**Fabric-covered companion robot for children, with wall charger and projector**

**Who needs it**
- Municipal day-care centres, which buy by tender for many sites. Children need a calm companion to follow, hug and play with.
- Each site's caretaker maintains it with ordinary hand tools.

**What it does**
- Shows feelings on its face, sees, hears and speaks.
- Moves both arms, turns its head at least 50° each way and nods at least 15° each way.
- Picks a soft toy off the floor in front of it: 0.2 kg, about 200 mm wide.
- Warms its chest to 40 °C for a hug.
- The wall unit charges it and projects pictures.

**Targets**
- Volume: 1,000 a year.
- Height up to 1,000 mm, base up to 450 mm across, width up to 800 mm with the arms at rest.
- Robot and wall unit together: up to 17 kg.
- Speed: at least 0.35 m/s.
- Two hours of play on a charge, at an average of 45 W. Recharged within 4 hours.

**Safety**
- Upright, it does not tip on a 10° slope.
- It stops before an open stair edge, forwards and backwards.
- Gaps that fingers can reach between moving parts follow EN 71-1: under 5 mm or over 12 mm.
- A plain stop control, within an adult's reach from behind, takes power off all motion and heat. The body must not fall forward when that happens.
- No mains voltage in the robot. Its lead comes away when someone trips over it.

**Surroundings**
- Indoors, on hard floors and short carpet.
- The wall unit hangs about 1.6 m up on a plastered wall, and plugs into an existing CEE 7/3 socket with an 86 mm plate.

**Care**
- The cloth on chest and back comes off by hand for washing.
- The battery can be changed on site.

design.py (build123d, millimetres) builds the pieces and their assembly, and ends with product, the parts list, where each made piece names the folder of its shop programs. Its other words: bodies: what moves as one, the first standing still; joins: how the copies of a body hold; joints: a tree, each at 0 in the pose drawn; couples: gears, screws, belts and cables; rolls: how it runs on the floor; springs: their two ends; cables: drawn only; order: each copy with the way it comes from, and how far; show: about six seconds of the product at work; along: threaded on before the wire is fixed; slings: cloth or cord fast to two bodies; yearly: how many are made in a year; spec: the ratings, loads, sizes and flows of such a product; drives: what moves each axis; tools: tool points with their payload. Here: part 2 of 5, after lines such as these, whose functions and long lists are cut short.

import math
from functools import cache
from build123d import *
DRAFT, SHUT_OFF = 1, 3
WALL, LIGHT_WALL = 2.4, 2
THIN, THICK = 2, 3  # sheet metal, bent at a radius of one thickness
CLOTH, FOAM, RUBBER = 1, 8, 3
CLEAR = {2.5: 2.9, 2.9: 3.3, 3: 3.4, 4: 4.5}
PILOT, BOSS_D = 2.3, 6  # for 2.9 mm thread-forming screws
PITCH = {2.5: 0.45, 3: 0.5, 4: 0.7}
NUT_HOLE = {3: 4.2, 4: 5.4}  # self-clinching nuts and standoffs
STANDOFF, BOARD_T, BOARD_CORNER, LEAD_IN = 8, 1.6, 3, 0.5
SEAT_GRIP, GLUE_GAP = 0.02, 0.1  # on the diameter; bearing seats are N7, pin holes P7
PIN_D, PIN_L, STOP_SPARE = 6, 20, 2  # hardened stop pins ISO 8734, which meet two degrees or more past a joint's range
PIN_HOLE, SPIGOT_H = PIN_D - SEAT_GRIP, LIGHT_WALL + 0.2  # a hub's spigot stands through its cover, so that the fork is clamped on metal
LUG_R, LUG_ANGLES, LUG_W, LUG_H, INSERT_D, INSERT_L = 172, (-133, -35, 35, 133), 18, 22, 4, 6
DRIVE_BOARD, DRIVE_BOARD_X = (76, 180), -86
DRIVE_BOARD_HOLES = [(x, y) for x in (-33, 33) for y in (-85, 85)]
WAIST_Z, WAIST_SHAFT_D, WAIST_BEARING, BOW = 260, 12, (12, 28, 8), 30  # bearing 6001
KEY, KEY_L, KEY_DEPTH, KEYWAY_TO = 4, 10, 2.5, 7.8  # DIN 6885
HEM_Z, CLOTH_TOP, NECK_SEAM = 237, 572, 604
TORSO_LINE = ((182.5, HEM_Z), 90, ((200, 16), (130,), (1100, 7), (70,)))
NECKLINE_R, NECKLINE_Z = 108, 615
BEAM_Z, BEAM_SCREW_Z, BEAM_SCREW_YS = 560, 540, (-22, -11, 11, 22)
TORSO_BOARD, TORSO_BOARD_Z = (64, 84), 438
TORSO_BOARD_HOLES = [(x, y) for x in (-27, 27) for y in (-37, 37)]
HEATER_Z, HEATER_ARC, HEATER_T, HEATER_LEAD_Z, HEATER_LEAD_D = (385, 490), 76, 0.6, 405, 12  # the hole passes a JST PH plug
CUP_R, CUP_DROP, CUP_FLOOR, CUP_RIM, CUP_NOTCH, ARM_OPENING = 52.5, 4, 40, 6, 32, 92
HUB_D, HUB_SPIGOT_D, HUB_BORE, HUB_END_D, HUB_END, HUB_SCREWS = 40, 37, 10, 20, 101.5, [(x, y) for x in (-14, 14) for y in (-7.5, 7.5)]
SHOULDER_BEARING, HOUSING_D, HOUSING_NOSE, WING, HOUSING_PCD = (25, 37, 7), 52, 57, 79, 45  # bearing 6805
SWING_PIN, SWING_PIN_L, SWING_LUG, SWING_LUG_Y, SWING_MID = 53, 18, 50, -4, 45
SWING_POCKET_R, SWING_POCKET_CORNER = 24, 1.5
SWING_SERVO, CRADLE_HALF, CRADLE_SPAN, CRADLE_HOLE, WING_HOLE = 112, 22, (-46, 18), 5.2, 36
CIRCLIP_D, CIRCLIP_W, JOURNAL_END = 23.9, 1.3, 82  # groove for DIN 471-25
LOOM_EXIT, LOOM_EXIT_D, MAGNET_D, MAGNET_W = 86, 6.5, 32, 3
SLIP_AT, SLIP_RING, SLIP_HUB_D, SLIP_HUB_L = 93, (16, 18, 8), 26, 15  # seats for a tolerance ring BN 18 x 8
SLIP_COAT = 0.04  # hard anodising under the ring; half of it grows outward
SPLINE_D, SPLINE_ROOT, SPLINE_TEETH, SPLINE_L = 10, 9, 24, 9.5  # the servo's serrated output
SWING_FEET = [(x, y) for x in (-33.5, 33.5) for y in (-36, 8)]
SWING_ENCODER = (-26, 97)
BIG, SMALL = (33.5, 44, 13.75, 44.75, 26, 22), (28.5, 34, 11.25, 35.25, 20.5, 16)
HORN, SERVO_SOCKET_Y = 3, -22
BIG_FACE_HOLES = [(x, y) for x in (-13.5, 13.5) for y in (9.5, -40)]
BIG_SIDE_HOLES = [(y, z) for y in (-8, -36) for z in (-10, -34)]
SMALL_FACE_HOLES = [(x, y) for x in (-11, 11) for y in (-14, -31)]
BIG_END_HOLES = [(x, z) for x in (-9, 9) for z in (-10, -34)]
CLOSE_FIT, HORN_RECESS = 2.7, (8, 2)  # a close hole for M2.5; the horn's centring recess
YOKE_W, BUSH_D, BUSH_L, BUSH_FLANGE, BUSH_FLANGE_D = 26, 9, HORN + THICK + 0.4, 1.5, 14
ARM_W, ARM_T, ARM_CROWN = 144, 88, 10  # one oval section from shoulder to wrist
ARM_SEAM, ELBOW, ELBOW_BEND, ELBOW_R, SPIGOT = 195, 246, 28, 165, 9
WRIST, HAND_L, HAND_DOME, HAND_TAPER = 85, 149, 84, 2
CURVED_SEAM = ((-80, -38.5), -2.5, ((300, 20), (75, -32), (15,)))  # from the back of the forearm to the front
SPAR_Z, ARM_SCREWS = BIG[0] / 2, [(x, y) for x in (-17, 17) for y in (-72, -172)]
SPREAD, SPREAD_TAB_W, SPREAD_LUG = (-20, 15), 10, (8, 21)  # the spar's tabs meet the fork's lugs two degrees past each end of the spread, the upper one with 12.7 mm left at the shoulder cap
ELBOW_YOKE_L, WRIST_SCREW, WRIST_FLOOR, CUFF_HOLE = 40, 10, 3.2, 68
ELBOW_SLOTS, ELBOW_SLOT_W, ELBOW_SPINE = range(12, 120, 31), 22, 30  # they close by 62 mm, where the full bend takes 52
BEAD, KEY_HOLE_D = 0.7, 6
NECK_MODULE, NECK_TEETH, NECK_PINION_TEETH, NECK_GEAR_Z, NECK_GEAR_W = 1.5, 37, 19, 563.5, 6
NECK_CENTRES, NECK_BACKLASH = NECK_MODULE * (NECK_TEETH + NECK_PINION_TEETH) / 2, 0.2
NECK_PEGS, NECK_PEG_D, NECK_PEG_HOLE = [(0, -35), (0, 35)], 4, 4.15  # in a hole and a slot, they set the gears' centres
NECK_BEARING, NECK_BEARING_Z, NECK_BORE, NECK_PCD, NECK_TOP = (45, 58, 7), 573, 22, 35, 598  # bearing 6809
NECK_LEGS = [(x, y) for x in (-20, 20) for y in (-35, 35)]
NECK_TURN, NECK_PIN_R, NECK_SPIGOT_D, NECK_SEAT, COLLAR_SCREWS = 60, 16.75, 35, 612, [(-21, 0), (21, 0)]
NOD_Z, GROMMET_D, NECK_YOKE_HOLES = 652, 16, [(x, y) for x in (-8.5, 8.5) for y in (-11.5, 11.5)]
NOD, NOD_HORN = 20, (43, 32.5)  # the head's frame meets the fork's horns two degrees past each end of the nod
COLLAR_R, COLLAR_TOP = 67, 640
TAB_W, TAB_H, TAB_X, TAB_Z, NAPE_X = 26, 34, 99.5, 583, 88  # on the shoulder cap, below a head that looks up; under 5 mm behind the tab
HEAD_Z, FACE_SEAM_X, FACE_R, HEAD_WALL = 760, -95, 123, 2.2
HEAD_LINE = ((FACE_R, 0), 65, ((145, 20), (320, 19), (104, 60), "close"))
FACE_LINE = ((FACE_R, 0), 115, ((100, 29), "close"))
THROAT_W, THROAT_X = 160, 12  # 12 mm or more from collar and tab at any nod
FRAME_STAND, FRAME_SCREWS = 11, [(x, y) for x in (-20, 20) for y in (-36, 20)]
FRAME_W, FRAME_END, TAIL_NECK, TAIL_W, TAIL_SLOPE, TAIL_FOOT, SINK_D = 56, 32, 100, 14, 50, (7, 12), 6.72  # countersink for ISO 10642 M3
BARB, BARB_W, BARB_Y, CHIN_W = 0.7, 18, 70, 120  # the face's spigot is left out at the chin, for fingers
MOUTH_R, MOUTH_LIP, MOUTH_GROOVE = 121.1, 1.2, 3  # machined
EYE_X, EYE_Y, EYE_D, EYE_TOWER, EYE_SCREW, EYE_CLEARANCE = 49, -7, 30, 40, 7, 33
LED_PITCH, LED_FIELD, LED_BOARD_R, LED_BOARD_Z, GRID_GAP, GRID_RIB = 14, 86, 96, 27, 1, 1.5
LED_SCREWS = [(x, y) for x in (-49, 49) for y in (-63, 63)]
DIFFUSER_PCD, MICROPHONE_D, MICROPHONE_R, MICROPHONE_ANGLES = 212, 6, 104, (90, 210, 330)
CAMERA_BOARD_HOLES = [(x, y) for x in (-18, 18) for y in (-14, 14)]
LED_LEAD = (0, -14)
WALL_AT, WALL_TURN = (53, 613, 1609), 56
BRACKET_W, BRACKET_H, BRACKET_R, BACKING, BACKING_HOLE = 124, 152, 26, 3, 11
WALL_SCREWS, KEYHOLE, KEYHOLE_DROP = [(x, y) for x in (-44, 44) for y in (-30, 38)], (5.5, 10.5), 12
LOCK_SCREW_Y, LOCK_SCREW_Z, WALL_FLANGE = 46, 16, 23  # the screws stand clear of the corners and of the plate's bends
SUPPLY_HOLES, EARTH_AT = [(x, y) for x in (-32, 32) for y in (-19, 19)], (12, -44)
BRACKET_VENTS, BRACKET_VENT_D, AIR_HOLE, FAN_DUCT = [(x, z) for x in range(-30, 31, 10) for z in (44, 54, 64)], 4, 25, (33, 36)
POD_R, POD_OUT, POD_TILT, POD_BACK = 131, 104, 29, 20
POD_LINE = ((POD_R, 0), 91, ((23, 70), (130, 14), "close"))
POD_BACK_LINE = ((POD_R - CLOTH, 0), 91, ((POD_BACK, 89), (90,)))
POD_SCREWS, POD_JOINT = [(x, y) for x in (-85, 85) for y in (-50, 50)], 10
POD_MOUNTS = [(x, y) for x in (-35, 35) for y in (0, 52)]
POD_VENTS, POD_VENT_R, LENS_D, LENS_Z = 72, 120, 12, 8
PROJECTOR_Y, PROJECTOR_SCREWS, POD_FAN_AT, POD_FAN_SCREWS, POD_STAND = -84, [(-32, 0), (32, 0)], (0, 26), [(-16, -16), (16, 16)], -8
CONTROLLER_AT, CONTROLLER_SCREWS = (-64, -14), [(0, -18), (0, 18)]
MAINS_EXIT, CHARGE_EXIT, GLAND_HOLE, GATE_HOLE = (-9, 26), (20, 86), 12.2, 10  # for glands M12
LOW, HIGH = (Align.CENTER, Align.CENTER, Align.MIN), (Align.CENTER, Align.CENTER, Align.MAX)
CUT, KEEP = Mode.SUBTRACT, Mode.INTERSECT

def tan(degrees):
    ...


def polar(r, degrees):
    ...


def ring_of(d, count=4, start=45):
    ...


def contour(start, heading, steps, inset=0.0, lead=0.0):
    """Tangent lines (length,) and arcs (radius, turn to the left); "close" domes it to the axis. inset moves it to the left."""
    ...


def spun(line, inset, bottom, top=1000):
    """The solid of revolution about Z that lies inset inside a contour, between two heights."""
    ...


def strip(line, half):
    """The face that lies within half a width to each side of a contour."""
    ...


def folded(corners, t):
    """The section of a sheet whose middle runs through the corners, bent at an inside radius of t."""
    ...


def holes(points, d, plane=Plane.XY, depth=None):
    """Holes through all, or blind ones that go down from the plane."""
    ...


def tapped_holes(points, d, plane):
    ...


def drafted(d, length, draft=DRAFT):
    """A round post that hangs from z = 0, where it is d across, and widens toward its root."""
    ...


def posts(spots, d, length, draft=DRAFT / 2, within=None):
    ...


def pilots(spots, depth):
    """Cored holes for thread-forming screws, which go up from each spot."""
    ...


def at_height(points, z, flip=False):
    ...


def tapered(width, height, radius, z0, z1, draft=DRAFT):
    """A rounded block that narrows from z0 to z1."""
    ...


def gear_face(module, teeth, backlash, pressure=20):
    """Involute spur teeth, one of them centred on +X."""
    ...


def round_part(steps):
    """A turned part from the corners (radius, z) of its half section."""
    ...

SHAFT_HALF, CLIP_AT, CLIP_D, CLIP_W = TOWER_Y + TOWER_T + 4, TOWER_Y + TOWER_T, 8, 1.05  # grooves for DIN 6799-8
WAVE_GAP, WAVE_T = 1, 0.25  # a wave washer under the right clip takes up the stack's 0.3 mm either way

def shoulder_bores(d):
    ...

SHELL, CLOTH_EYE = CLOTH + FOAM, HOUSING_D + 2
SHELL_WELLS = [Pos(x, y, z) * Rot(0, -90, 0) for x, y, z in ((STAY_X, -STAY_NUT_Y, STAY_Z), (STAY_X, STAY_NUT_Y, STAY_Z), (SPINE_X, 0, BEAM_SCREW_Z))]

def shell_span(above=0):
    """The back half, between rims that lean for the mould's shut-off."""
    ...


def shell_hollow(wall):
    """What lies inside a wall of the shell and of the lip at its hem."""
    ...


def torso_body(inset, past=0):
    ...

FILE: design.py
@cache
def make_torso_shell():
    """Front and back are the same moulding."""
    with BuildPart() as shell:
        add(torso_body(SHELL, 2))
        add(shell_hollow(LIGHT_WALL), mode=CUT)
        add(posts(SHELL_WELLS, 11, 32, within=torso_body(SHELL + LIGHT_WALL / 2)))
        add(shell_span(), mode=KEEP)
        add(posts([well * Pos(0, 0, -WALL) for well in SHELL_WELLS], 7.4, 34), mode=CUT)
        for well in SHELL_WELLS:
            holes([(0, 0)], CLEAR[3], Plane(well), 4)
        add(shoulder_bores(HOUSING_D + 0.6), mode=CUT)
        holes([(0, HEATER_LEAD_Z)], HEATER_LEAD_D, Plane.YZ)
    return shell.part


@cache
def make_back_pad():
    with BuildPart() as pad:
        add(torso_body(CLOTH))
        add(torso_body(SHELL, 1), mode=CUT)
        split(bisect_by=Plane.YZ)
        add(shoulder_bores(CLOTH_EYE), mode=CUT)
        holes([(well.position.Y, well.position.Z) for well in SHELL_WELLS], 8, Plane.YZ)
    return pad.part


def torso_patch(outer, inner, heights, arc):
    with BuildPart() as patch:
        add(spun(TORSO_LINE, outer, *heights))
        add(torso_body(inner), mode=CUT)
        with BuildSketch():
            Polygon((0, 0), polar(300, -arc / 2), polar(300, arc / 2), align=None)
        extrude(amount=CLOTH_TOP, mode=KEEP)
    return patch.part


def heater_patch(outer, margin=0):
    return torso_patch(outer, CLOTH + HEATER_T, (HEATER_Z[0] - margin, HEATER_Z[1] + margin), HEATER_ARC + 2 * margin)


@cache
def make_chest_pad():
    with BuildPart() as pad:
        add(make_back_pad())
        add(heater_patch(0, 1), mode=CUT)
        holes([(0, HEATER_LEAD_Z)], HEATER_LEAD_D, Plane.YZ)
    return pad.part


@cache
def make_torso_cover():
    """Front and back are the same. They meet under the arms, on hook-and-loop tape; their tops tuck under the cap, and each pulls off for washing."""
    with BuildPart() as cover:
        add(torso_body(0))
        add(torso_body(CLOTH, 1), mode=CUT)
        split(bisect_by=Plane.YZ)
        add(shoulder_bores(CLOTH_EYE), mode=CUT)
    return cover.part


def neckline():
    return Solid.make_cylinder(NECKLINE_R, 400, Plane((-200, 0, NECKLINE_Z), z_dir=(1, 0, 0)))


CAP_FLOOR = NECK_BEARING_Z + NECK_BEARING[2]


def cap_body(inset, bottom):
    """The shoulder cap's skin with the stop's flat block at the nape, less the dish in its top, which holds the neck bearing down."""
    with BuildPart() as body:
        add(spun(TORSO_LINE, inset - LIGHT_WALL, bottom, NECK_SEAM - inset))
        fillet(body.edges().sort_by(Axis.Z)[-1], 4 - inset)
        add(Pos(NAPE_X - 13.9, 0) * tapered(28 - 2 * inset, TAB_W + 8 - 2 * inset, 4 - inset, 555, TAB_Z + TAB_H / 2 - inset, DRAFT / 2))
        add(Pos(0, 0, CAP_FLOOR + LIGHT_WALL - inset) * Rot(180, 0, 0) * drafted(100 + 2 * inset, 30, 5), mode=CUT)
    return body.part


@cache
def make_shoulder_cap():
    with BuildPart() as cap:
        add(cap_body(0, 495))
        add(cap_body(LIGHT_WALL, 494), mode=CUT)
        add(neckline(), mode=KEEP)
        holes([(0, 0)], NECK_BEARING[1] - 4)
        holes([(0, TAB_Z)], SWITCH_HOLE, Plane.YZ.offset(NAPE_X + 1), 6)
        holes(NECK_LEGS, CLEAR[4])
    return cap.part


# ======================================================================== Shoulder, drawn about the swing axis with z = -depth
def housing_section():
    r, seat, (_, _, width) = HOUSING_D / 2, (SHOULDER_BEARING[1] - SEAT_GRIP) / 2, SHOULDER_BEARING
    return [(seat + 0.5, -WING), (r - 0.5, -WING), (r, -WING + 0.5), (r, -SWING_LUG - 0.5), (r - 0.5, -SWING_LUG), (seat + 0.5, -SWING_LUG), (seat + 0.5, -HOUSING_NOSE),
            (seat, -HOUSING_NOSE - 0.5), (seat, -HOUSING_NOSE - width), (seat - 1.5, -HOUSING_NOSE - width), (seat - 1.5, -WING + width), (seat, -WING + width), (seat, -WING + 0.5)]


@cache
def make_shoulder_housing():
    """The shaft's pin runs in a pocket of its nose, whose ends stop it before a slipping clutch can wind up the arm's lead. The rim keeps fingers out."""
    with BuildPart() as housing:
        add(round_part(housing_section()))
        with BuildSketch(Plane.XY.offset(-HOUSING_NOSE)) as pocket:
            Circle(SWING_POCKET_R)
            with Locations((0, SWING_LUG_Y)):
                Rectangle(HOUSING_D, HOUSING_D, align=(Align.CENTER, Align.MAX), mode=CUT)
            fillet(pocket.vertices().group_by(Axis.Y)[0], SWING_POCKET_CORNER)
        extrude(amount=HOUSING_NOSE - SWING_LUG, mode=CUT)
        tapped_holes(ring_of(HOUSING_PCD, 4, 0), 3, -Plane.XY.offset(-WING))
    return housing.part


HUB_FACE, HUB_FLANGE, HUB_COLLAR_D, CIRCLIP_AT = CUP_FLOOR + SPIGOT_H, 6.8, 28, WING + 0.1


def shoulder_shaft_outline():
    """From the clutch end to the flange: seats for the tolerance ring, the magnet ring and the bearings."""
    slip, end, journal, collar, flange = (SLIP_RING[0] - SLIP_COAT) / 2, HUB_END_D / 2 - GLUE_GAP / 2, SHOULDER_BEARING[0] / 2 - 0.01, HUB_COLLAR_D / 2, HUB_D / 2
    return [(slip - LEAD_IN, -HUB_END), (slip, -HUB_END + LEAD_IN), (slip, -SLIP_AT), (end, -SLIP_AT), (end, -JOURNAL_END), (journal - LEAD_IN, -JOURNAL_END),
            (journal, -JOURNAL_END + LEAD_IN), (journal, -HOUSING_NOSE), (collar, -HOUSING_NOSE), (collar, -HUB_FACE - HUB_FLANGE), (flange, -HUB_FACE - HUB_FLANGE), (flange, -HUB_FACE)]


@cache
def make_shoulder_shaft():
    with BuildPart() as shaft:
        spigot = [(HUB_SPIGOT_D / 2, -HUB_FACE), (HUB_SPIGOT_D / 2, -CUP_FLOOR), (HUB_BORE / 2, -CUP_FLOOR)]
        add(round_part([(HUB_BORE / 2, -HUB_END), *shoulder_shaft_outline(), *spigot]))
        holes(HUB_SCREWS, 3, Plane.XY.offset(-CUP_FLOOR), SPIGOT_H + HUB_FLANGE)
        holes([(-SWING_PIN, 0)], PIN_HOLE, Plane.ZX.offset(HUB_COLLAR_D / 2), HUB_COLLAR_D / 2)
        add(Pos(0, 0, -CIRCLIP_AT - CIRCLIP_W) * make_ring(CIRCLIP_D, HUB_COLLAR_D, CIRCLIP_W), mode=CUT)
        holes([(0, -LOOM_EXIT)], LOOM_EXIT_D, Plane.XZ.offset(HUB_END_D / 2), HUB_END_D / 2)
    return shaft.part


def serration(play=0):
    return [polar((SPLINE_ROOT if k % 2 else SPLINE_D) / 2 + play, 180 * k / SPLINE_TEETH) for k in range(2 * SPLINE_TEETH)]


SLIP_FLOOR, SLIP_END, SPLINE_PLAY = HUB_END + 0.5, SLIP_AT + SLIP_HUB_L, 0.03


@cache
def make_slip_clutch():
    """Pressed over the tolerance ring on the shaft's end, where it slips at 6 N m; the servo's serration slides into its other end."""
    r, bore = SLIP_HUB_D / 2, SLIP_RING[1] / 2
    with BuildPart() as hub:
        add(round_part([(0, -SLIP_END), (r, -SLIP_END), (r, -SLIP_AT), (bore + LEAD_IN, -SLIP_AT), (bore, -SLIP_AT - LEAD_IN), (bore, -SLIP_FLOOR), (0, -SLIP_FLOOR)]))
        with BuildSketch(Plane.XY.offset(-SLIP_END)):
            Polygon(*serration(SPLINE_PLAY), align=None)
        extrude(amount=SLIP_HUB_L, mode=CUT)
    return hub.part


@cache
def make_swing_cradle():
    """Its feet float 0.6 mm on their screws, which are tightened last: the shaft centres the servo."""
    foot, crown, leg = -WING - THICK - THIN / 2, -SWING_SERVO + THIN / 2, CRADLE_HALF + THIN / 2
    with BuildPart() as cradle:
        section = folded([(-40, foot), (-leg, foot), (-leg, crown), (leg, crown), (leg, foot), (40, foot)], THIN)
        extrude(Plane.XZ.offset(-CRADLE_SPAN[0]) * section, amount=CRADLE_SPAN[1] - CRADLE_SPAN[0], dir=(0, 1, 0))
        holes([(0, 0)], 14)
        holes(BIG_FACE_HOLES, CLEAR[2.5])
        holes(SWING_FEET, CRADLE_HOLE)
        holes([(SWING_ENCODER[0], -SWING_ENCODER[1])], CLEAR[3], Plane.YZ.offset(30), 10)
    return cradle.part


def cup_body(inset, rim):
    with BuildPart() as body:
        with Locations((0, -CUP_DROP)):
            Sphere(CUP_R - inset, rotation=(0, 0, 45))
        split(bisect_by=Plane.XY.offset(-rim), keep=Keep.BOTTOM)
        add(Pos(0, 0, -HUB_FACE + inset) * drafted(HUB_D + 0.6 + 1.5 * inset, 15, 15), mode=CUT)
    return body.part


@cache
def make_shoulder_cup():
    """The dark ball behind the arm's opening. Its notches let a driver reach the fork's screws; two pegs clock it on the fork."""
    with BuildPart() as cup:
        add(cup_body(0, CUP_RIM))
        add(cup_body(LIGHT_WALL, CUP_RIM - 1), mode=CUT)
        add(posts(at_height([(side * 14.2, YOKE_W / 2 + 1.4) for side in (-1, 1)], 2.5 - CUP_FLOOR), 2.4, 3.5))
        holes([(0, 0)], HUB_SPIGOT_D + 2 * GLUE_GAP)
        holes([(0, 0)], CUP_NOTCH, Plane.YZ)
    return cup.part


def yoke(servo, idler, length, web_holes, d, loom=0, horn=None, lugs=None):
    """A fork on a servo's horn (z = HORN) and on its idler bush (z = -idler); the web lies along +y."""
    near, far, web, ear = HORN + THICK / 2, -idler - THICK / 2, length - THICK / 2, servo[5] / 2 + 5
    middle, face = (near + far) / 2, Plane.XZ.offset(-length + THICK)
    with BuildPart() as fork:
        extrude(Plane.YZ * folded([(-ear - 1, near), (web, near), (web, far), (-ear - 1, far)], THICK), amount=20, both=True)
        with BuildSketch():
            Circle(ear)
            Rectangle(YOKE_W, length + 1, align=(Align.CENTER, Align.MIN))
        extrude(amount=70, both=True, mode=KEEP)
        if horn:
            with BuildSketch(Plane.XY.offset(HORN)) as horns:
                Polygon((-YOKE_W / 2, ear), (-horn[0], -horn[1]), (horn[0], -horn[1]), (YOKE_W / 2, ear), align=None)
                fillet(horns.vertices().group_by(Axis.Y)[0], THICK)
            extrude(amount=THICK)
        if lugs:
            with BuildSketch(Plane.XY.offset(HORN), Plane.XY.offset(-idler - THICK)):
                with Locations(*lugs):
                    RectangleRounded(*SPREAD_LUG, 1, align=(Align.CENTER, Align.MAX))
            extrude(amount=THICK)
        holes(ring_of(servo[5]), CLEAR[2.5], Plane.XY.offset(near + THICK), 2 * THICK)
        holes([(0, 0)], BUSH_D + 0.2, Plane.XY.offset(far + THICK), 2 * THICK)
        holes([(x, middle + z) for x, z in web_holes], d, face, THICK)
        if loom:
            holes([(0, middle)], loom, face, THICK)
    return fork.part


@cache
def make_shoulder_yoke():
    """Each ear has a lug for either end of the spread."""
    lugs = [Rot(0, 0, side * STOP_SPARE - end) * Pos(side * (SPREAD_TAB_W + SPREAD_LUG[0]) / 2) for side, end in zip((1, -1), SPREAD)]
    return yoke(BIG, BIG[1] + HORN, CUP_FLOOR, [(y, x) for x, y in HUB_SCREWS], CLEAR[3], HUB_BORE, lugs=lugs)


ELBOW_IDLER = SMALL[1] + THICK + HORN


@cache
def make_elbow_yoke():
    return yoke(SMALL, ELBOW_IDLER, ELBOW_YOKE_L, [(0, -WRIST_SCREW), (0, WRIST_SCREW)], NUT_HOLE[3])


NOD_YOKE_L = NOD_Z - NECK_SEAT


@cache
def make_neck_yoke():
    return yoke(BIG, BIG[1] + HORN, NOD_YOKE_L, NECK_YOKE_HOLES, CLEAR[3], GROMMET_D, NOD_HORN)


@cache
def make_idler_bush():
    with BuildPart() as bush:
        Cylinder(BUSH_D / 2, BUSH_L, align=LOW)
        with Locations((0, 0, BUSH_L)):
            Cylinder(BUSH_FLANGE_D / 2, BUSH_FLANGE, align=LOW)
        holes([(0, 0)], CLEAR[3])
    return bush.part


# ======================================================================== Arm
SPAR_SERVO_HOLES = [(BIG[1] / 2 + z, y) for y, z in BIG_SIDE_HOLES] + [(x, -ELBOW - y) for x, y in SMALL_FACE_HOLES]


@cache
def make_arm_spar():
    """A tab at each side of its top lies between the lugs of the shoulder's fork."""
    top = SPREAD_TAB_W / 2
    with BuildPart() as spar:
        with BuildSketch():
            with BuildLine():
                FilletPolyline((24, top), (-24, top), (-24, -185), (-17, -205), (-17, -ELBOW - 12), (17, -ELBOW - 12), (17, -205), (24, -185), radius=8, close=True)
            make_face()
            Rectangle(BIG[1] + 2 * (HORN + THICK), SPREAD_TAB_W)
            with Locations((0, -122)):
                SlotOverall(84, 16, rotation=90, mode=CUT)
            with Locations((0, SERVO_SOCKET_Y)):
                RectangleRounded(10, 14, 3, mode=CUT)
        extrude(amount=THICK, dir=(0, 0, 1))
        holes(SPAR_SERVO_HOLES, CLEAR[2.5])
        holes(ARM_SCREWS + [(0, -ELBOW)], CLEAR[3])
    return spar.part


def arm_half(inset, end, lean=DRAFT, below=0):
    """Half of the upper arm above z = 0: an oval section, turned round at the shoulder. Its end leans for draft."""
    with BuildSketch(Plane.XZ.offset(ARM_CROWN)) as section:
        Ellipse(ARM_W / 2 - inset, ARM_T / 2 - inset)
        split(bisect_by=Plane.XZ.offset(below), keep=Keep.BOTTOM)
    with BuildPart() as half:
        extrude(section.sketch, amount=end, dir=(0, -1, 0))
        revolve(section.sketch.face().split(Plane.YZ), Axis((0, -ARM_CROWN, 0), (0, 0, 1)), 180)
        split(bisect_by=Plane((0, -end, 0), z_dir=(0, 1, -tan(lean))))
    return half.part


def arm_rim(inset, end, z0, z1):
    with BuildPart() as rim:
        with BuildSketch(Plane.XY.offset(z0)):
            with Locations((0, -ARM_CROWN)):
                Circle(ARM_W / 2 - inset)
                Rectangle(ARM_W - 2 * inset, end - ARM_CROWN, align=(Align.CENTER, Align.MAX))
        extrude(amount=z1 - z0)
    return rim.part


CUFF_STEP, SEAM_GAP = CLOTH + RUBBER, 0.4


def arm_mid_wall():
    return arm_half(LIGHT_WALL / 2, ARM_SEAM - SEAM_GAP - LIGHT_WALL / 2, below=1) + arm_half(CUFF_STEP + LIGHT_WALL / 2, ARM_SEAM + SPIGOT, 3, below=1)


def arm_rebate():
    return arm_rim(0.95, ARM_SEAM - 7, -1, 2.3)


def arm_opening():
    return Pos(0, 0, 15) * Rot(180, 0, 0) * drafted(ARM_OPENING, 40)


def cuff_bead(play=0):
    """The bead round the arm's spigot, over which the elbow's rubber is drawn."""
    with BuildPart() as bead:
        for down, out in ((2 - play, -0.1), (2.4 - play, BEAD + play), (3.6 + play, BEAD + play), (6 + play, -0.1)):
            with BuildSketch(Plane.XZ.offset(ARM_SEAM + down)):
                Ellipse(ARM_W / 2 - CUFF_STEP + out, ARM_T / 2 - CUFF_STEP + out)
        loft(ruled=True)
    return bead.part


@cache
def arm_shell():
    with BuildPart() as shell:
        add(arm_half(0, ARM_SEAM - SEAM_GAP))
        add(arm_half(CUFF_STEP, ARM_SEAM + SPIGOT, 3))
        add(cuff_bead())
        add(arm_half(LIGHT_WALL, ARM_SEAM - SEAM_GAP - LIGHT_WALL, below=1), mode=CUT)
        add(arm_half(CUFF_STEP + LIGHT_WALL, ARM_SEAM + 30, below=1), mode=CUT)
        split(bisect_by=Plane.XY.offset(SEAM_GAP))
    return shell.part


@cache
def make_outer_arm_shell():
    seat = SPAR_Z + THICK
    with BuildPart() as shell:
        add(arm_shell())
        add(arm_rim(1.1, ARM_SEAM - 8, -2, 1) - arm_rim(1.85, ARM_SEAM, -3, 2))
        add(posts(at_height(ARM_SCREWS, seat, True), BOSS_D, 30, within=arm_half(1, ARM_SEAM)))
        pilots(at_height(ARM_SCREWS, seat), 20.5)
    return shell.part


INNER_WELLS = at_height(ARM_SCREWS, -SPAR_Z, True)


@cache
def make_inner_arm_shell():
    with BuildPart() as shell:
        add(arm_shell())
        add(arm_rebate(), mode=CUT)
        add(posts(INNER_WELLS, 10, 65, within=arm_half(1, ARM_SEAM, below=20)))
        add(posts([well * Pos(0, 0, -LIGHT_WALL) for well in INNER_WELLS], 6.8, 65), mode=CUT)
        holes(ARM_SCREWS, CLEAR[2.9])
        add(arm_opening(), mode=CUT)
    return shell.part


FOREARM = Rot(0, 0, ELBOW_BEND)


def elbow_tube(inset, end, above=0):
    """The right elbow's skin about its axis, from the arm's cross seam to `end` down the forearm."""
    reach, top = ELBOW_R * tan(ELBOW_BEND / 2), ELBOW - ARM_SEAM + above
    with BuildSketch(Plane.XZ) as oval:
        Ellipse(ARM_W / 2 - inset, ARM_T / 2 - inset)
    face = oval.sketch.face()
    with BuildPart() as tube:
        extrude(Pos(0, reach) * face, amount=top - reach, dir=(0, 1, 0))
        revolve(Pos(0, reach) * face, Axis((ELBOW_R, reach, 0), (0, 0, 1)), ELBOW_BEND)
        extrude(FOREARM * Pos(0, -reach) * face, amount=end - reach, dir=(FOREARM * Pos(0, -1)).position)
    return tube.part


def seamed_elbow(inset, end, above=0):
    """The same, with the curved seam sunk into it."""
    band = Solid.extrude(Pos(0, 0, -ARM_T) * strip(CURVED_SEAM, 0.8 + inset), (0, 0, 2 * ARM_T))
    with BuildPart() as tube:
        add(elbow_tube(inset, end, above))
        add(FOREARM * band - elbow_tube(inset + 0.6, end + 1, above + 1), mode=CUT)
    return tube.part


CUFF = FOREARM * Pos(0, -WRIST) * Rot(90, 0, 0)


@cache
def make_elbow_cover():
    """Bonded to the first and the last hoop only, so that it gathers between them."""
    with BuildPart() as cover:
        add(seamed_elbow(0, WRIST))
        add(seamed_elbow(CLOTH, WRIST - CLOTH, 1), mode=CUT)
        holes([(0, 0)], CUFF_HOLE, Plane(CUFF), 2 * CLOTH)
    return cover.part


def elbow_station(down, across):
    """A point beside the elbow's centre line, so far down it from the cross seam."""
    reach = ELBOW_R * tan(ELBOW_BEND / 2)
    along = down - (ELBOW - ARM_SEAM - reach)
    bend = min(max(math.degrees(along / ELBOW_R), 0), ELBOW_BEND)
    return tuple((Pos(ELBOW_R, reach) * Rot(0, 0, bend) * Pos(across - ELBOW_R, math.radians(bend) * ELBOW_R - along)).position)[:2]


def elbow_slots():
    with BuildSketch() as slots:
        for side in (-1, 1):
            for down in ELBOW_SLOTS:
                corners = ((down, ELBOW_SPINE / 2), (down + ELBOW_SLOT_W, ELBOW_SPINE / 2), (down + ELBOW_SLOT_W, ARM_W / 2 + 5), (down, ARM_W / 2 + 5))
                Polygon(*[elbow_station(at, side * across) for at, across in corners][::side], align=None)
        fillet(slots.vertices(), 2)
    return slots.sketch


def elbow_hollow(above):
    return elbow_tube(CUFF_STEP, WRIST - CUFF_STEP, above) + Pos(0, ELBOW) * cuff_bead(0.1)


@cache
def make_elbow_insert():
    """Rubber hoops, Shore A 40, on two side spines: they hold the cloth's shape and cost the servo a quarter of a newton metre."""
    with BuildPart() as insert:
        add(seamed_elbow(CLOTH, WRIST - CLOTH))
        add(elbow_hollow(1), mode=CUT)
        holes([(0, 0)], CUFF_HOLE, Plane(CUFF), 2 * CUFF_STEP)
        extrude(elbow_slots(), amount=ARM_T, both=True, mode=CUT)
    return insert.part


def hand_body(inset, start):
    """The mitten, z from the wrist to the tip: a drafted oval with a domed end."""
    r, straight = ARM_W / 2 - inset, HAND_L - HAND_DOME
    with BuildPart() as hand:
        with BuildSketch(Plane.XZ):
            with BuildLine():
                EllipticalCenterArc((0, straight), r - HAND_TAPER, HAND_DOME - inset, arc_size=90)
                Polyline((0, HAND_L - inset), (0, start), (r - HAND_TAPER * start / straight, start), (r - HAND_TAPER, straight))
            make_face()
        revolve(axis=Axis.Z)
        scale(by=(1, (ARM_T / 2 - inset) / r, 1), about=(0, 0, 0))
    return hand.part


PEDESTAL = WRIST - ELBOW_YOKE_L
WRIST_SCREWS = [(0, side * WRIST_SCREW + (ELBOW_IDLER - HORN) / 2 + SPAR_Z - SMALL[1]) for side in (-1, 1)]


def pedestal(inset):
    return Pos(0, 0, -PEDESTAL + inset) * Rot(180, 0, 0) * drafted(46 - 2 * inset, PEDESTAL + 1.5 + inset, 11)


@cache
def make_wrist_plate():
    with BuildPart() as plate:
        with BuildSketch():
            Ellipse(ARM_W / 2 - CLOTH - 0.1, ARM_T / 2 - CLOTH - 0.1)
        extrude(amount=WALL)
        with BuildSketch(Plane.XY.offset(WALL)):
            Ellipse(ARM_W / 2 - 3.4, ARM_T / 2 - 3.4)
            Ellipse(ARM_W / 2 - 4.9, ARM_T / 2 - 4.9, mode=CUT)
        extrude(amount=2.5)
        add(pedestal(0))
        add(Pos(0, 0, WRIST_FLOOR - WALL) * pedestal(WALL), mode=CUT)
        holes(WRIST_SCREWS, CLEAR[3])
    return plate.part


@cache
def make_hand_core():
    """Two holes in the tip let a long key reach the wrist's screws."""
    with BuildPart() as core:
        add(hand_body(CLOTH, WALL))
        add(hand_body(CLOTH + LIGHT_WALL, 0), mode=CUT)
        holes(WRIST_SCREWS, KEY_HOLE_D)
    return core.part


@cache
def make_palm_cover():
    with BuildPart() as cover:
        add(hand_body(0, 2 * SEAM_GAP))
        add(hand_body(CLOTH, 0), mode=CUT)
        holes(WRIST_SCREWS, KEY_HOLE_D)
    return cover.part


# ======================================================================== Neck and head
NECK_GEAR_TOP, SPACER_R = NECK_GEAR_Z + NECK_GEAR_W, (22.6, 24.4)
HUB_FOOT, NECK_PIN_DEPTH = Plane((0, 0, NECK_GEAR_TOP), x_dir=(1, 0, 0), z_dir=(0, 0, -1)), 9


@cache
def make_neck_housing(allowance=0):
    seat, foot = NECK_BEARING[1] / 2, NECK_BEARING_Z - WALL
    bore = seat - SEAT_GRIP / 2 - allowance
    with BuildPart() as housing:
        add(round_part([(seat - 2, foot), (seat + 3, foot), (seat + 2.8, CAP_FLOOR), (bore, CAP_FLOOR), (bore - allowance / 2, NECK_BEARING_Z), (seat - 2, NECK_BEARING_Z)]))
        with BuildSketch(Plane.XY.offset(foot)):
            RectangleRounded(2 * NECK_LEGS[-1][0] + 13, 2 * NECK_LEGS[-1][1] + 13, 6)
            Circle(seat - 2, mode=CUT)
        extrude(amount=WALL)
        add(posts(at_height(NECK_LEGS, CAP_FLOOR), 8.6, CAP_FLOOR - foot - 1))
        add(posts(at_height(NECK_LEGS, BEAM_Z, True), 8.6, foot + 1 - BEAM_Z))
        add(posts(at_height(NECK_PEGS, BEAM_Z - THICK + LEAD_IN, True), NECK_PEG_D, foot + 1 - BEAM_Z + THICK - LEAD_IN))
        for flip in (False, True):
            add(posts(at_height(NECK_LEGS, NECK_BEARING_Z, flip), CLEAR[4], 20, DRAFT), mode=CUT)
    return housing.part


def neck_hub_outline():
    journal = (NECK_BEARING[0] + SEAT_GRIP / 2) / 2
    return [(journal - 0.5, NECK_GEAR_TOP), (journal, NECK_GEAR_TOP + 0.5), (journal, CAP_FLOOR), (journal + 2, CAP_FLOOR), (journal + 2, NECK_TOP)]


@cache
def make_neck_hub():
    with BuildPart() as hub:
        spigot = [(NECK_SPIGOT_D / 2, NECK_TOP), (NECK_SPIGOT_D / 2, NECK_SEAT), (NECK_BORE / 2, NECK_SEAT)]
        add(round_part([(NECK_BORE / 2, NECK_GEAR_TOP), *neck_hub_outline(), *spigot]))
        tapped_holes(NECK_YOKE_HOLES, 3, Plane.XY.offset(NECK_SEAT))
        tapped_holes(COLLAR_SCREWS, 3, Plane.XY.offset(NECK_TOP))
        tapped_holes(ring_of(NECK_PCD), 3, HUB_FOOT)
        holes([(NECK_PIN_R, 0)], PIN_HOLE, HUB_FOOT, NECK_PIN_DEPTH)
    return hub.part


@cache
def make_neck_gear():
    """Its spacer ring centres it on the hub's journal."""
    with BuildPart() as gear:
        extrude(gear_face(NECK_MODULE, NECK_TEETH, NECK_BACKLASH), amount=-NECK_GEAR_W, dir=(0, 0, 1))
        add(Pos(0, 0, -WALL) * drafted(46, NECK_GEAR_W), mode=CUT)
        (inner, outer), high = SPACER_R, NECK_BEARING_Z - NECK_GEAR_TOP
        add(round_part([(inner, 0), (outer, 0), (outer - 0.1, high), (inner + 0.1, high)]))
        holes([(0, 0)], NECK_BORE)
        holes(ring_of(NECK_PCD), CLEAR[3])
        holes([(NECK_PIN_R, 0)], PIN_D + 0.2)
    return gear.part


PINION_TEETH_Z, PINION_TOP, PINION_POCKET = NECK_GEAR_Z - BEAM_Z - 0.5, NECK_GEAR_TOP - BEAM_Z + 0.5, (21.2, 1.5)


def neck_pinion_foot():
    """From the spigot's tip to the teeth."""
    r, depth = HORN_RECESS[0] / 2 - 0.025, HORN_RECESS[1] - LEAD_IN
    return [(r - LEAD_IN, -depth), (r, LEAD_IN - depth), (r, 0), (SMALL[4] / 2, 0), (SMALL[4] / 2, PINION_TEETH_Z)]


@cache
def make_neck_pinion():
    """z = 0 is the servo's horn, in which its spigot centres it. It is solid under the teeth."""
    foot = neck_pinion_foot()
    with BuildPart() as pinion:
        extrude(Pos(0, 0, PINION_TEETH_Z) * gear_face(NECK_MODULE, NECK_PINION_TEETH, NECK_BACKLASH), amount=PINION_TOP - PINION_TEETH_Z, dir=(0, 0, 1))
        add(round_part([(0, foot[0][1]), *foot, (0, PINION_TEETH_Z)]))
        holes([(0, 0)], PINION_POCKET[0], Plane.XY.offset(PINION_TOP), PINION_POCKET[1])
        holes(ring_of(SMALL[5]), CLOSE_FIT)
    return pinion.part


COLLAR_Z = NECK_SEAM + 1

def collar_well(out, top=COLLAR_TOP + 5):
    floor = NECK_TOP + LIGHT_WALL - out
    return Pos(0, 0, floor) * Rot(180, 0, 0) * drafted(64 + 2 * out, top - floor, 4)


def collar_body(inset, below=0):
    """The collar's skin, less the well in which the neck's fork stands."""
    z0, height = COLLAR_Z - below, COLLAR_TOP - inset - COLLAR_Z + below
    with BuildPart() as body:
        with Locations((0, 0, z0)):
            Cone(COLLAR_R - inset, COLLAR_R - inset - height * tan(DRAFT), height, align=LOW)
        fillet(body.edges().sort_by(Axis.Z)[-1], 7 - inset)
        add(collar_well(inset), mode=CUT)
    return body.part


SWITCH_D, SWITCH_HOLE = 12, 12.2


@cache
def make_neck_collar():
    """A driver reaches the neck housing's four screws through the two holes in its top; head, neck and cap then lift off as one."""
    with BuildPart() as collar:
        add(collar_body(0))
        add(collar_well(LIGHT_WALL, COLLAR_Z + 1))
        add(collar_well(0), mode=CUT)
        add(collar_body(LIGHT_WALL, 1), mode=CUT)
        holes([(0, 0)], NECK_SPIGOT_D + 0.2)
        holes(COLLAR_SCREWS, CLEAR[3])
        holes(ring_of(2 * math.hypot(*NECK_LEGS[0]), 2, 90), 4.5)
    return collar.part


PLUNGER_D, TAB_T = 6, 7


def tab_body(inset):
    return tapered(TAB_W - 2 * inset, TAB_H - 2 * inset, 4 - inset, -TAB_T - inset, -inset, 2)


@cache
def make_stop_tab():
    """z = 0 is the face that is pressed."""
    with BuildPart() as tab:
        add(tab_body(0))
        fillet(tab.edges().group_by(Axis.Z)[-1], 1.2)
        add(tab_body(LIGHT_WALL), mode=CUT)
        add(Pos(0, 0, -TAB_T) * Rot(180, 0, 0) * drafted(PLUNGER_D + 3, TAB_T - 1))
        holes([(0, 0)], PLUNGER_D + GLUE_GAP, Plane.XY.offset(-LIGHT_WALL), TAB_T)
    return tab.part


HEAD = Location(Plane((FACE_SEAM_X, 0, HEAD_Z), x_dir=(0, 1, 0), z_dir=(1, 0, 0)))
FACE = HEAD * Rot(0, 180, 0)


def throat_outline():
    """The notch for the neck, seen from below; x across the head, y back from the face seam."""
    with BuildSketch() as notch:
        with Locations((0, THROAT_X - FACE_SEAM_X)):
            Circle(THROAT_W / 2)
            Rectangle(THROAT_W, 130, align=(Align.CENTER, Align.MAX))
    return notch.sketch


def tail_seat():
    """Under the back of the head, where one screw ties the shell to the frame: on the shell's outside, z outward."""
    arcs = HEAD_LINE[2]
    on = contour(*HEAD_LINE)[2] @ ((90 + TAIL_SLOPE - HEAD_LINE[1] - arcs[0][1] - arcs[1][1]) / arcs[2][1])
    return Pos(0, -on.X, on.Y) * Rot(90 - TAIL_SLOPE, 0, 0)


@cache
def make_head_shell():
    with BuildPart() as shell:
        add(spun(HEAD_LINE, 0, 0))
        add(spun(HEAD_LINE, HEAD_WALL, -1), mode=CUT)
        Cylinder(MOUTH_R, MOUTH_LIP, align=LOW, mode=CUT)
        with Locations((0, 0, MOUTH_LIP)):
            Cylinder(MOUTH_R + BARB, MOUTH_GROOVE, align=LOW, mode=CUT)
        extrude(Plane.XZ.offset(70) * throat_outline(), amount=80, dir=(0, -1, 0), mode=CUT)
        with Locations(tail_seat()):
            CounterSinkHole(CLEAR[3] / 2, SINK_D / 2, 2 * HEAD_WALL, 90)
    return shell.part


FRAME_FLOOR = NOD_Z + BIG[3]
FRAME_FACE = FACE_SEAM_X + FRAME_STAND
CAMERA_BOARD_X, NOD_SCREWS = -44, [(x, BIG[1] / 2 + z) for x, z in BIG_END_HOLES]
TAIL = Pos(0, 0, -FRAME_FLOOR) * HEAD * tail_seat() * Pos(0, 0, -HEAD_WALL - 0.7)


@cache
def make_head_frame():
    """Origin on the nod servo's end. An upright carries the face, and a tapered tail arches over the neck's opening to the shell behind it."""
    upright, floor = FRAME_FACE + THICK / 2, THICK / 2
    toe, heel = ((TAIL * Pos(0, along, -THICK / 2)).position for along in (-TAIL_FOOT[0], TAIL_FOOT[1]))
    tail = [(toe.X, toe.Z), (heel.X, heel.Z), (heel.X, floor)]
    with BuildPart() as frame:
        extrude(Plane.XZ * folded([*tail, (upright, floor), (upright, HEAD_Z + 28 - FRAME_FLOOR)], THICK), amount=FRAME_W / 2, both=True)
        with BuildSketch():
            Polygon((FRAME_END, FRAME_W / 2), (TAIL_NECK, TAIL_W / 2), (heel.X + THICK, TAIL_W / 2), (heel.X + THICK, FRAME_W / 2), align=None)
            mirror(about=Plane.XZ)
        extrude(amount=40, both=True, mode=CUT)
        holes([(0, 0)], NUT_HOLE[3], Plane(TAIL), THICK)
        holes(NOD_SCREWS, CLEAR[2.5])
        holes([(CAMERA_BOARD_X + x, y) for x, y in CAMERA_BOARD_HOLES], NUT_HOLE[3])
        holes([(y, HEAD_Z + z - FRAME_FLOOR) for y, z in FRAME_SCREWS], CLEAR[2.9], Plane.YZ)
        holes([(0, HEAD_Z - 15 - FRAME_FLOOR)], 30, Plane.YZ)
    return frame.part


EYES = [(side * EYE_X, EYE_Y) for side in (-1, 1)]
EYE_SCREWS = [(x, y + side * EYE_SCREW) for x, y in EYES for side in (-1, 1)]
MICROPHONES = [polar(MICROPHONE_R, angle) for angle in MICROPHONE_ANGLES]
BEAD_Z, LED_BOSS_H = MOUTH_LIP + 0.1, 9


def eye_towers(inset):
    return posts(at_height(EYES, EYE_TOWER - inset), EYE_D - 2 * inset, EYE_TOWER - 1 + 2 * inset)


def led_towers(inset):
    high = LED_BOARD_Z - LED_BOSS_H
    return posts(at_height(LED_SCREWS, high - inset), 12 - 2 * inset, high - 1 + 2 * inset)


@cache
def make_face_carrier():
    """z points forward from the face seam. Four barbs on its spigot snap into the head shell's mouth, and the screw in the frame's tail locks them."""
    barb = MOUTH_R + BARB - 0.1
    with BuildPart() as carrier:
        add(round_part([(MOUTH_R - 1, 0), (MOUTH_R - 0.1, 0), (MOUTH_R - 0.2, -BEAD_Z), (barb, -BEAD_Z), (barb - 0.05, -2), (MOUTH_R - 0.6, -6), (MOUTH_R - 1, -6)]))
        with Locations((0, -BARB_Y), (0, BARB_Y)):
            Box(2 * FACE_R, BARB_W, 20, mode=KEEP)
        add(round_part([(MOUTH_R - 1.8, 0), (MOUTH_R - 0.1, 0), (MOUTH_R - 0.6, -6), (MOUTH_R - 1.6, -6)]))
        add(Pos(0, -FACE_R) * tapered(CHIN_W, 60, 4, -7, 0, SHUT_OFF), mode=CUT)
        add(spun(FACE_LINE, CLOTH, 0, WALL))
        add(eye_towers(0) + led_towers(0))
        add(eye_towers(LIGHT_WALL) + led_towers(LIGHT_WALL), mode=CUT)
        add(posts(at_height(FRAME_SCREWS, -FRAME_STAND, True), BOSS_D, FRAME_STAND + 1))
        add(posts(at_height(LED_SCREWS, LED_BOARD_Z), BOSS_D, LED_BOSS_H + 1))
        pilots(at_height(LED_SCREWS, LED_BOARD_Z, True), LED_BOSS_H)
        pilots(at_height(FRAME_SCREWS, -FRAME_STAND), FRAME_STAND)
        holes(ring_of(DIFFUSER_PCD), CLEAR[2.9])
        holes(EYE_SCREWS, CLEAR[2.5])
        holes(EYES, 6)
        holes(MICROPHONES, MICROPHONE_D + GLUE_GAP)
        holes([LED_LEAD], 22)
    return carrier.part


def grid_cells():
    span = [(k + 0.5) * LED_PITCH for k in range(-6, 6)]
    return [(x, y) for y in span for x in span if math.hypot(x, y) < LED_FIELD and max(abs(abs(x) - EYE_X), abs(y - EYE_Y)) > 1.5 * LED_PITCH]


LEDS = [cell for cell in grid_cells() if cell not in LED_SCREWS]


GRID_Z = LED_BOARD_Z + BOARD_T
GRID_H = round((contour(*FACE_LINE)[-1] @ 1).Y - GRID_Z)


@cache
def make_light_grid():
    """One cell for each LED, whose walls rise to the diffuser, so that each lights a dot of its own. Four cells have a floor for a screw."""
    rib, slope = GRID_RIB, GRID_H * tan(DRAFT / 2)
    with BuildPart() as grid:
        with BuildSketch():
            with Locations(*grid_cells()):
                Rectangle(LED_PITCH + rib, LED_PITCH + rib)
        extrude(amount=GRID_H, taper=DRAFT / 2)
        add(Pos(0, 0, -GRID_Z) * spun(FACE_LINE, CLOTH + LIGHT_WALL + GRID_GAP, 0), mode=KEEP)
        for cells, floor in ((LEDS, 0), (LED_SCREWS, rib)):
            with BuildSketch(Plane.XY.offset(GRID_H)):
                with Locations(*cells):
                    Rectangle(LED_PITCH - rib + 2 * slope, LED_PITCH - rib + 2 * slope)
            extrude(amount=floor - GRID_H, taper=DRAFT / 2, mode=CUT)
        holes(LED_SCREWS, CLEAR[2.9])
    return grid.part


@cache
def make_diffuser():
    bosses = ring_of(DIFFUSER_PCD)
    with BuildPart() as diffuser:
        add(spun(FACE_LINE, CLOTH, WALL))
        add(spun(FACE_LINE, CLOTH + LIGHT_WALL, 0), mode=CUT)
        add(posts(at_height(bosses, WALL, True), BOSS_D, 30, within=spun(FACE_LINE, CLOTH + 1, 0)))
        pilots(at_height(bosses, WALL), 17)
        holes(EYES, EYE_D + 0.6)
        holes(MICROPHONES, 3)
    return diffuser.part


@cache
def make_face_cover():
    with BuildPart() as cover:
        add(spun(FACE_LINE, 0, 2 * SEAM_GAP))
        add(spun(FACE_LINE, CLOTH, 0), mode=CUT)
        holes(EYES, EYE_D + 1)
    return cover.part


EYE_LINE = ((EYE_D / 2, 0), 90 + DRAFT, ((13,), (4, 66), "close"))
EYE_BARREL, WINDOW_Z = EYE_D - 2 * LIGHT_WALL - 0.5, 3


@cache
def make_eye_window():
    with BuildPart() as window:
        add(spun(EYE_LINE, 0, 0))
        add(spun(EYE_LINE, LIGHT_WALL, -1), mode=CUT)
    return window.part


def bare_board(size, screws):
    with BuildPart() as board:
        with BuildSketch():
            RectangleRounded(*size, BOARD_CORNER)
        extrude(amount=BOARD_T)
        holes(screws, 3.2)
    return board.part


@cache
def make_drive_board():
    return bare_board(DRIVE_BOARD, DRIVE_BOARD_HOLES)


@cache
def make_torso_board():
    return bare_board(TORSO_BOARD, TORSO_BOARD_HOLES)


@cache
def make_led_board():
    with BuildPart() as board:
        Cylinder(LED_BOARD_R, BOARD_T, align=LOW)
        holes(LED_SCREWS, 3.2)
        holes(EYES, EYE_CLEARANCE)
    return board.part


# ======================================================================== Wall unit: z points out of the wall, y up
WALL_UNIT = Location(Plane(WALL_AT, x_dir=(*polar(1, WALL_TURN - 90), 0), z_dir=(*polar(-1, WALL_TURN), 0)))
POD = Pos(0, 1, POD_OUT) * Rot(-POD_TILT, 0, 0)
POD_DEPTH = POD_BACK * (1 - math.sin(math.radians(DRAFT)))
WALL_FLANGE_X = BRACKET_W / 2 - WALL - (WALL_FLANGE - BACKING) * tan(DRAFT) - 0.05


@cache
def make_wall_backing():
    with BuildPart() as backing:
        with BuildSketch():
            RectangleRounded(BRACKET_W, BRACKET_H, BRACKET_R)
            with Locations(*[(x, y - KEYHOLE_DROP / 2) for x, y in WALL_SCREWS]):
                SlotCenterToCenter(KEYHOLE_DROP, BACKING_HOLE, rotation=90, mode=CUT)
        extrude(amount=BACKING)
    return backing.part


@cache
def make_wall_plate():
    """The unit is wired and closed at the factory, and is hung by these keyholes on four screws in the wall."""
    side, floor = WALL_FLANGE_X - THIN / 2, BACKING + THIN / 2
    with BuildPart() as plate:
        extrude(Plane.XZ * folded([(-side, WALL_FLANGE), (-side, floor), (side, floor), (side, WALL_FLANGE)], THIN), amount=LOCK_SCREW_Y + 6, both=True)
        with BuildSketch():
            with Locations(*[(x, y - KEYHOLE_DROP / 2) for x, y in WALL_SCREWS]):
                SlotCenterToCenter(KEYHOLE_DROP, KEYHOLE[0], rotation=90)
        extrude(amount=BACKING + THIN, mode=CUT)
        holes([(x, y - KEYHOLE_DROP) for x, y in WALL_SCREWS], KEYHOLE[1])
        holes(SUPPLY_HOLES + [EARTH_AT], NUT_HOLE[3])
        holes([(y, LOCK_SCREW_Z) for y in (-LOCK_SCREW_Y, LOCK_SCREW_Y)], NUT_HOLE[3], Plane.YZ)
    return plate.part


def bracket_body(inset, below=0):
    """A drafted block, cut off aslant where the pod sits."""
    with BuildPart() as body:
        grow = below * tan(DRAFT) - inset
        add(tapered(BRACKET_W + 2 * grow, BRACKET_H + 2 * grow, BRACKET_R + grow, BACKING - below, 140))
        split(bisect_by=Plane(POD * Pos(0, 0, -POD_DEPTH - inset)), keep=Keep.BOTTOM)
    return body.part


POD_SEAT, POD_LEAD, POD_LEAD_D = POD * Pos(0, 0, -POD_DEPTH), (0, -20), 16


@cache
def undrilled_bracket():
    with BuildPart() as bracket:
        add(bracket_body(0))
        add(bracket_body(WALL, 1), mode=CUT)
    return bracket.part


@cache
def make_wall_bracket():
    with BuildPart() as bracket:
        add(undrilled_bracket())
        holes(POD_MOUNTS, CLEAR[2.9], Plane(POD_SEAT), 2 * WALL)
        holes([POD_LEAD], POD_LEAD_D, Plane(POD_SEAT), 2 * WALL)
        holes([(0, 0)], GATE_HOLE, Plane(POD_SEAT), 2 * WALL)  # room for the pod's gate mark
        holes([(y, LOCK_SCREW_Z) for y in (-LOCK_SCREW_Y, LOCK_SCREW_Y)], CLEAR[3], Plane.YZ)
        holes([POD_FAN_AT], AIR_HOLE, Plane(POD_SEAT), 2 * WALL)
        holes([MAINS_EXIT, CHARGE_EXIT], GLAND_HOLE, Plane.XZ.offset(BRACKET_H / 2), 8)
        holes(BRACKET_VENTS, BRACKET_VENT_D, Plane.XZ.offset(BRACKET_H / 2), 8)
    return bracket.part


def pod_back_body(inset, above=0):
    return Rot(0, 180, 0) * spun(POD_BACK_LINE, inset, -above)


POD_WELLS = at_height(POD_SCREWS, POD_JOINT)
POD_FIXINGS = [(at[0] + x, at[1] + y) for at, screws in (((0, PROJECTOR_Y), PROJECTOR_SCREWS), (POD_FAN_AT, POD_FAN_SCREWS), (CONTROLLER_AT, CONTROLLER_SCREWS)) for x, y in screws]


def fan_duct():
    """The fan draws air in under the bracket, over the supply and through this duct; it leaves by the pod's rim."""
    return Pos(*POD_FAN_AT, -POD_DEPTH - 1) * Rot(180, 0, 0) * drafted(FAN_DUCT[0] - 0.4, POD_DEPTH)


@cache
def make_pod_back():
    stand = POD_STAND + POD_DEPTH
    with BuildPart() as back:
        add(pod_back_body(0))
        add(pod_back_body(WALL, 1), mode=CUT)
        add(posts(POD_WELLS, 11, POD_JOINT + POD_DEPTH - 1))
        add(posts([well * Pos(0, 0, -WALL) for well in POD_WELLS], 7, 40), mode=CUT)
        add(posts(at_height(POD_MOUNTS + POD_FIXINGS, POD_STAND), BOSS_D, stand - 1))
        add(posts(at_height([POD_FAN_AT], POD_STAND), FAN_DUCT[1], stand - 1))
        add(fan_duct(), mode=CUT)
        holes(POD_SCREWS, CLEAR[2.9])
        pilots(at_height(POD_MOUNTS, -POD_BACK), POD_BACK + POD_STAND + 1)
        pilots(at_height(POD_FIXINGS, POD_STAND, True), stand - LIGHT_WALL)
        holes([POD_LEAD], POD_LEAD_D)
        holes(ring_of(2 * POD_VENT_R, POD_VENTS, 2.5), 3)
    return back.part


def lens_opening(d):
    return Solid.make_cylinder(d / 2, 20, Plane((0, -POD_R - 2, LENS_Z), z_dir=(0, 1, 0)))


@cache
def make_pod_front():
    with BuildPart() as front:
        add(spun(POD_LINE, CLOTH, 0))
        add(spun(POD_LINE, CLOTH + LIGHT_WALL, -1), mode=CUT)
        add(posts(at_height(POD_SCREWS, POD_JOINT, True), BOSS_D, 25, within=spun(POD_LINE, CLOTH + 1, 0)))
        pilots(at_height(POD_SCREWS, POD_JOINT), 13)
        add(lens_opening(LENS_D), mode=CUT)
    return front.part


@cache
def make_pod_cover():
    with BuildPart() as cover:
        add(spun(POD_LINE, 0, SEAM_GAP))
        add(spun(POD_LINE, CLOTH, -1), mode=CUT)
        add(lens_opening(LENS_D), mode=CUT)
    return cover.part


def hex_socket(across, top, depth):
    return Solid.extrude(Face(Wire.make_polygon([(*polar(across / math.sqrt(3), 60 * k), top) for k in range(6)])), (0, 0, -depth))


@cache
def make_screw(d, length):
    """ISO 7380 button head."""
    head, high, key = {2.5: (4.7, 1.4, 1.5), 3: (5.7, 1.65, 2), 4: (7.6, 2.2, 2.5)}[d]
    with BuildPart() as screw:
        add(round_part([(0, -length), (0.38 * d, -length), (d / 2, -length + 0.12 * d), (d / 2, 0), (head / 2, 0), (head / 2, 0.15 * high), (0.4 * head, 0.58 * high), (0.27 * head, high), (0, high)]))
        add(hex_socket(key, high, 0.6 * high), mode=CUT)
    return screw.part


@cache
def make_sunk_screw(length):
    """ISO 10642 M3."""
    with BuildPart() as screw:
        add(round_part([(0, -length), (1.2, -length), (1.5, -length + 0.3), (1.5, 1.5 - SINK_D / 2), (SINK_D / 2, 0), (0, 0)]))
        add(hex_socket(2, 0, 1.2), mode=CUT)
    return screw.part


@cache
def make_tapping_screw(d, length):
    head, high = 1.9 * d, 0.83 * d
    with BuildPart() as screw:
        add(round_part([(0, -length), (0.1 * d, -length), (d / 2, -length + 0.8 * d), (d / 2, 0), (head / 2, 0), (head / 2, 0.55 * high), (0.33 * head, high), (0, high)]))
        for angle in (0, 90):
            with Locations((0, 0, high)):
                Box(d, 0.22 * d, high, rotation=(0, 0, angle), mode=CUT)
    return screw.part


@cache
def make_set_screw(length):
    with BuildPart() as screw:
        add(round_part([(0, -length), (1.55, -length), (2, -length + 0.5), (2, 0), (0, 0)]))
        add(hex_socket(2, 0, 2.3), mode=CUT)
    return screw.part


@cache
def make_clinch_nut(d):
    outside, high = {3: (6.3, 1.5), 4: (7.9, 2)}[d]
    return round_part([(d / 2, -0.9), (NUT_HOLE[d] / 2, -0.9), (NUT_HOLE[d] / 2, 0), (outside / 2, 0), (outside / 2, high), (d / 2, high)])


@cache
def make_insert():
    return round_part([(1.5, -INSERT_L), (INSERT_D / 2, -INSERT_L), (INSERT_D / 2, 0), (1.5, 0)])


@cache
def make_ring(bore, outside, width):
    return round_part([(bore / 2, 0), (outside / 2, 0), (outside / 2, width), (bore / 2, width)])


@cache
def make_pin(d, length, lead=0.4):
    return round_part([(0, 0), (d / 2 - lead, 0), (d / 2, lead), (d / 2, length - lead), (d / 2 - lead, length), (0, length)])


@cache
def make_clip():
    with BuildPart() as clip:
        add(make_ring(CLIP_D, 16, 1))
        Box(10, 0.84 * CLIP_D, 1, align=(Align.MIN, Align.CENTER, Align.MIN), mode=CUT)
    return clip.part


@cache
def make_wave_washer():
    """Bowed 0.2 higher than its gap."""
    rise, r = WAVE_GAP + 0.2 - WAVE_T, 8.5
    with BuildPart() as washer:
        with BuildSketch(Plane.XZ):
            with BuildLine():
                ThreePointArc((-r, rise), (0, 0), (r, rise))
                ThreePointArc((-r, rise + WAVE_T), (0, WAVE_T), (r, rise + WAVE_T))
                for x in (-r, r):
                    Line((x, rise), (x, rise + WAVE_T))
            make_face()
        extrude(amount=r, both=True)
        add(make_ring(WAIST_SHAFT_D + 0.2, 2 * r - 0.2, 2), mode=KEEP)
    return washer.part


@cache
def make_tolerance_ring():
    """Its waves grip the steel bore and its smooth back slips on the shaft; it is drawn a little into both."""
    bore, outside, width = SLIP_RING
    return make_ring(bore - 0.08, outside + 0.08, width)


@cache
def make_circlip():
    with BuildPart() as clip:
        add(make_ring(CIRCLIP_D, 28.6, 1.2))
        block((-6, 6), (12.5, 16), (0, 1.2), 1)
        block((-1, 1), (0, 17), (0, 1.2), mode=CUT)
        holes([(-3.5, 14), (3.5, 14)], 2)
    return clip.part


@cache
def make_key():
    with BuildPart() as key:
        with BuildSketch():
            SlotOverall(KEY_L, KEY)
        extrude(amount=KEY)
    return key.part


def tapped(d, points, plane, depth):
    """Thread records of a bought unit's holes, which go down from the plane."""
    return [{"male": False, "d": d, "pitch": PITCH[d], "from": tuple(plane.from_local_coords((*at, 0))), "to": tuple(plane.from_local_coords((*at, -depth)))} for at in points]


def tap(threads):
    for thread in threads:
        start, end = Vector(thread["from"]), Vector(thread["to"])
        add(Solid.make_cylinder(thread["d"] / 2, (end - start).length, Plane(start, z_dir=end - start)), mode=CUT)


def block(x, y, z, radius=0, mode=Mode.ADD):
    """A box between the limits x, y and z, its upright edges rounded."""
    box = Solid.make_box(x[1] - x[0], y[1] - y[0], z[1] - z[0], Plane((x[0], y[0], z[0])))
    add(box.fillet(radius, box.edges().filter_by(Axis.Z)) if radius else box, mode=mode)


def rod(d, z0, z1, at=(0, 0), mode=Mode.ADD):
    add(Solid.make_cylinder(d / 2, z1 - z0, Plane((*at, z0))), mode=mode)


def servo_back(size):
    return Plane((0, 0, -size[1]), x_dir=(1, 0, 0), z_dir=(0, 0, -1))


SERVO_THREADS = {
    BIG: tapped(2.5, BIG_FACE_HOLES, Plane.XY, 6) + tapped(3, [(0, 0)], servo_back(BIG), 9) + tapped(2.5, BIG_END_HOLES, Plane.XZ.offset(BIG[3]), 5)
    + tapped(2.5, [(-y, z) for y, z in BIG_SIDE_HOLES], Plane((-BIG[0] / 2, 0, 0), x_dir=(0, -1, 0), z_dir=(-1, 0, 0)), 5),
    SMALL: tapped(2.5, SMALL_FACE_HOLES, Plane.XY, 5) + tapped(2.5, [(x, -y) for x, y in SMALL_FACE_HOLES], servo_back(SMALL), 5)
    + tapped(3, [(0, 0)], servo_back(SMALL), 9),
}
HORN_THREADS = {size: tapped(2.5, ring_of(size[5]), Plane.XY.offset(HORN), 6) for size in (BIG, SMALL)}


@cache
def make_servo(size):
    """Origin on the output axis in the front face; the case lies along -y, with a bus socket in each side."""
    width, depth, over, under, horn, _ = size
    with BuildPart() as servo:
        block((-width / 2, width / 2), (-under, over), (-depth, 0), 2.5)
        rod(horn + 0.2, -5, 0, mode=CUT)
        for x in (-width / 2, width / 2):
            block((x - 2, x + 2), (SERVO_SOCKET_Y - 5, SERVO_SOCKET_Y + 5), (-depth / 2 - 2.5, -depth / 2 + 2.5), mode=CUT)
        tap(SERVO_THREADS[size])
    return servo.part


@cache
def make_horn(size):
    with BuildPart() as horn:
        rod(size[4], -5, HORN)
        rod(HORN_RECESS[0], HORN - HORN_RECESS[1], HORN, mode=CUT)
        tap(HORN_THREADS[size])
    return horn.part


@cache
def make_spline():
    with BuildPart() as spline:
        rod(BIG[4], -5, -0.3)
        with BuildSketch(Plane.XY.offset(-1)):
            Polygon(*serration(), align=None)
        extrude(amount=SPLINE_L + 1)
    return spline.part


SWING_ENCODER_THREADS = tapped(3, [(SWING_ENCODER[0], -SWING_ENCODER[1])], Plane.YZ.offset(CRADLE_HALF), 6)
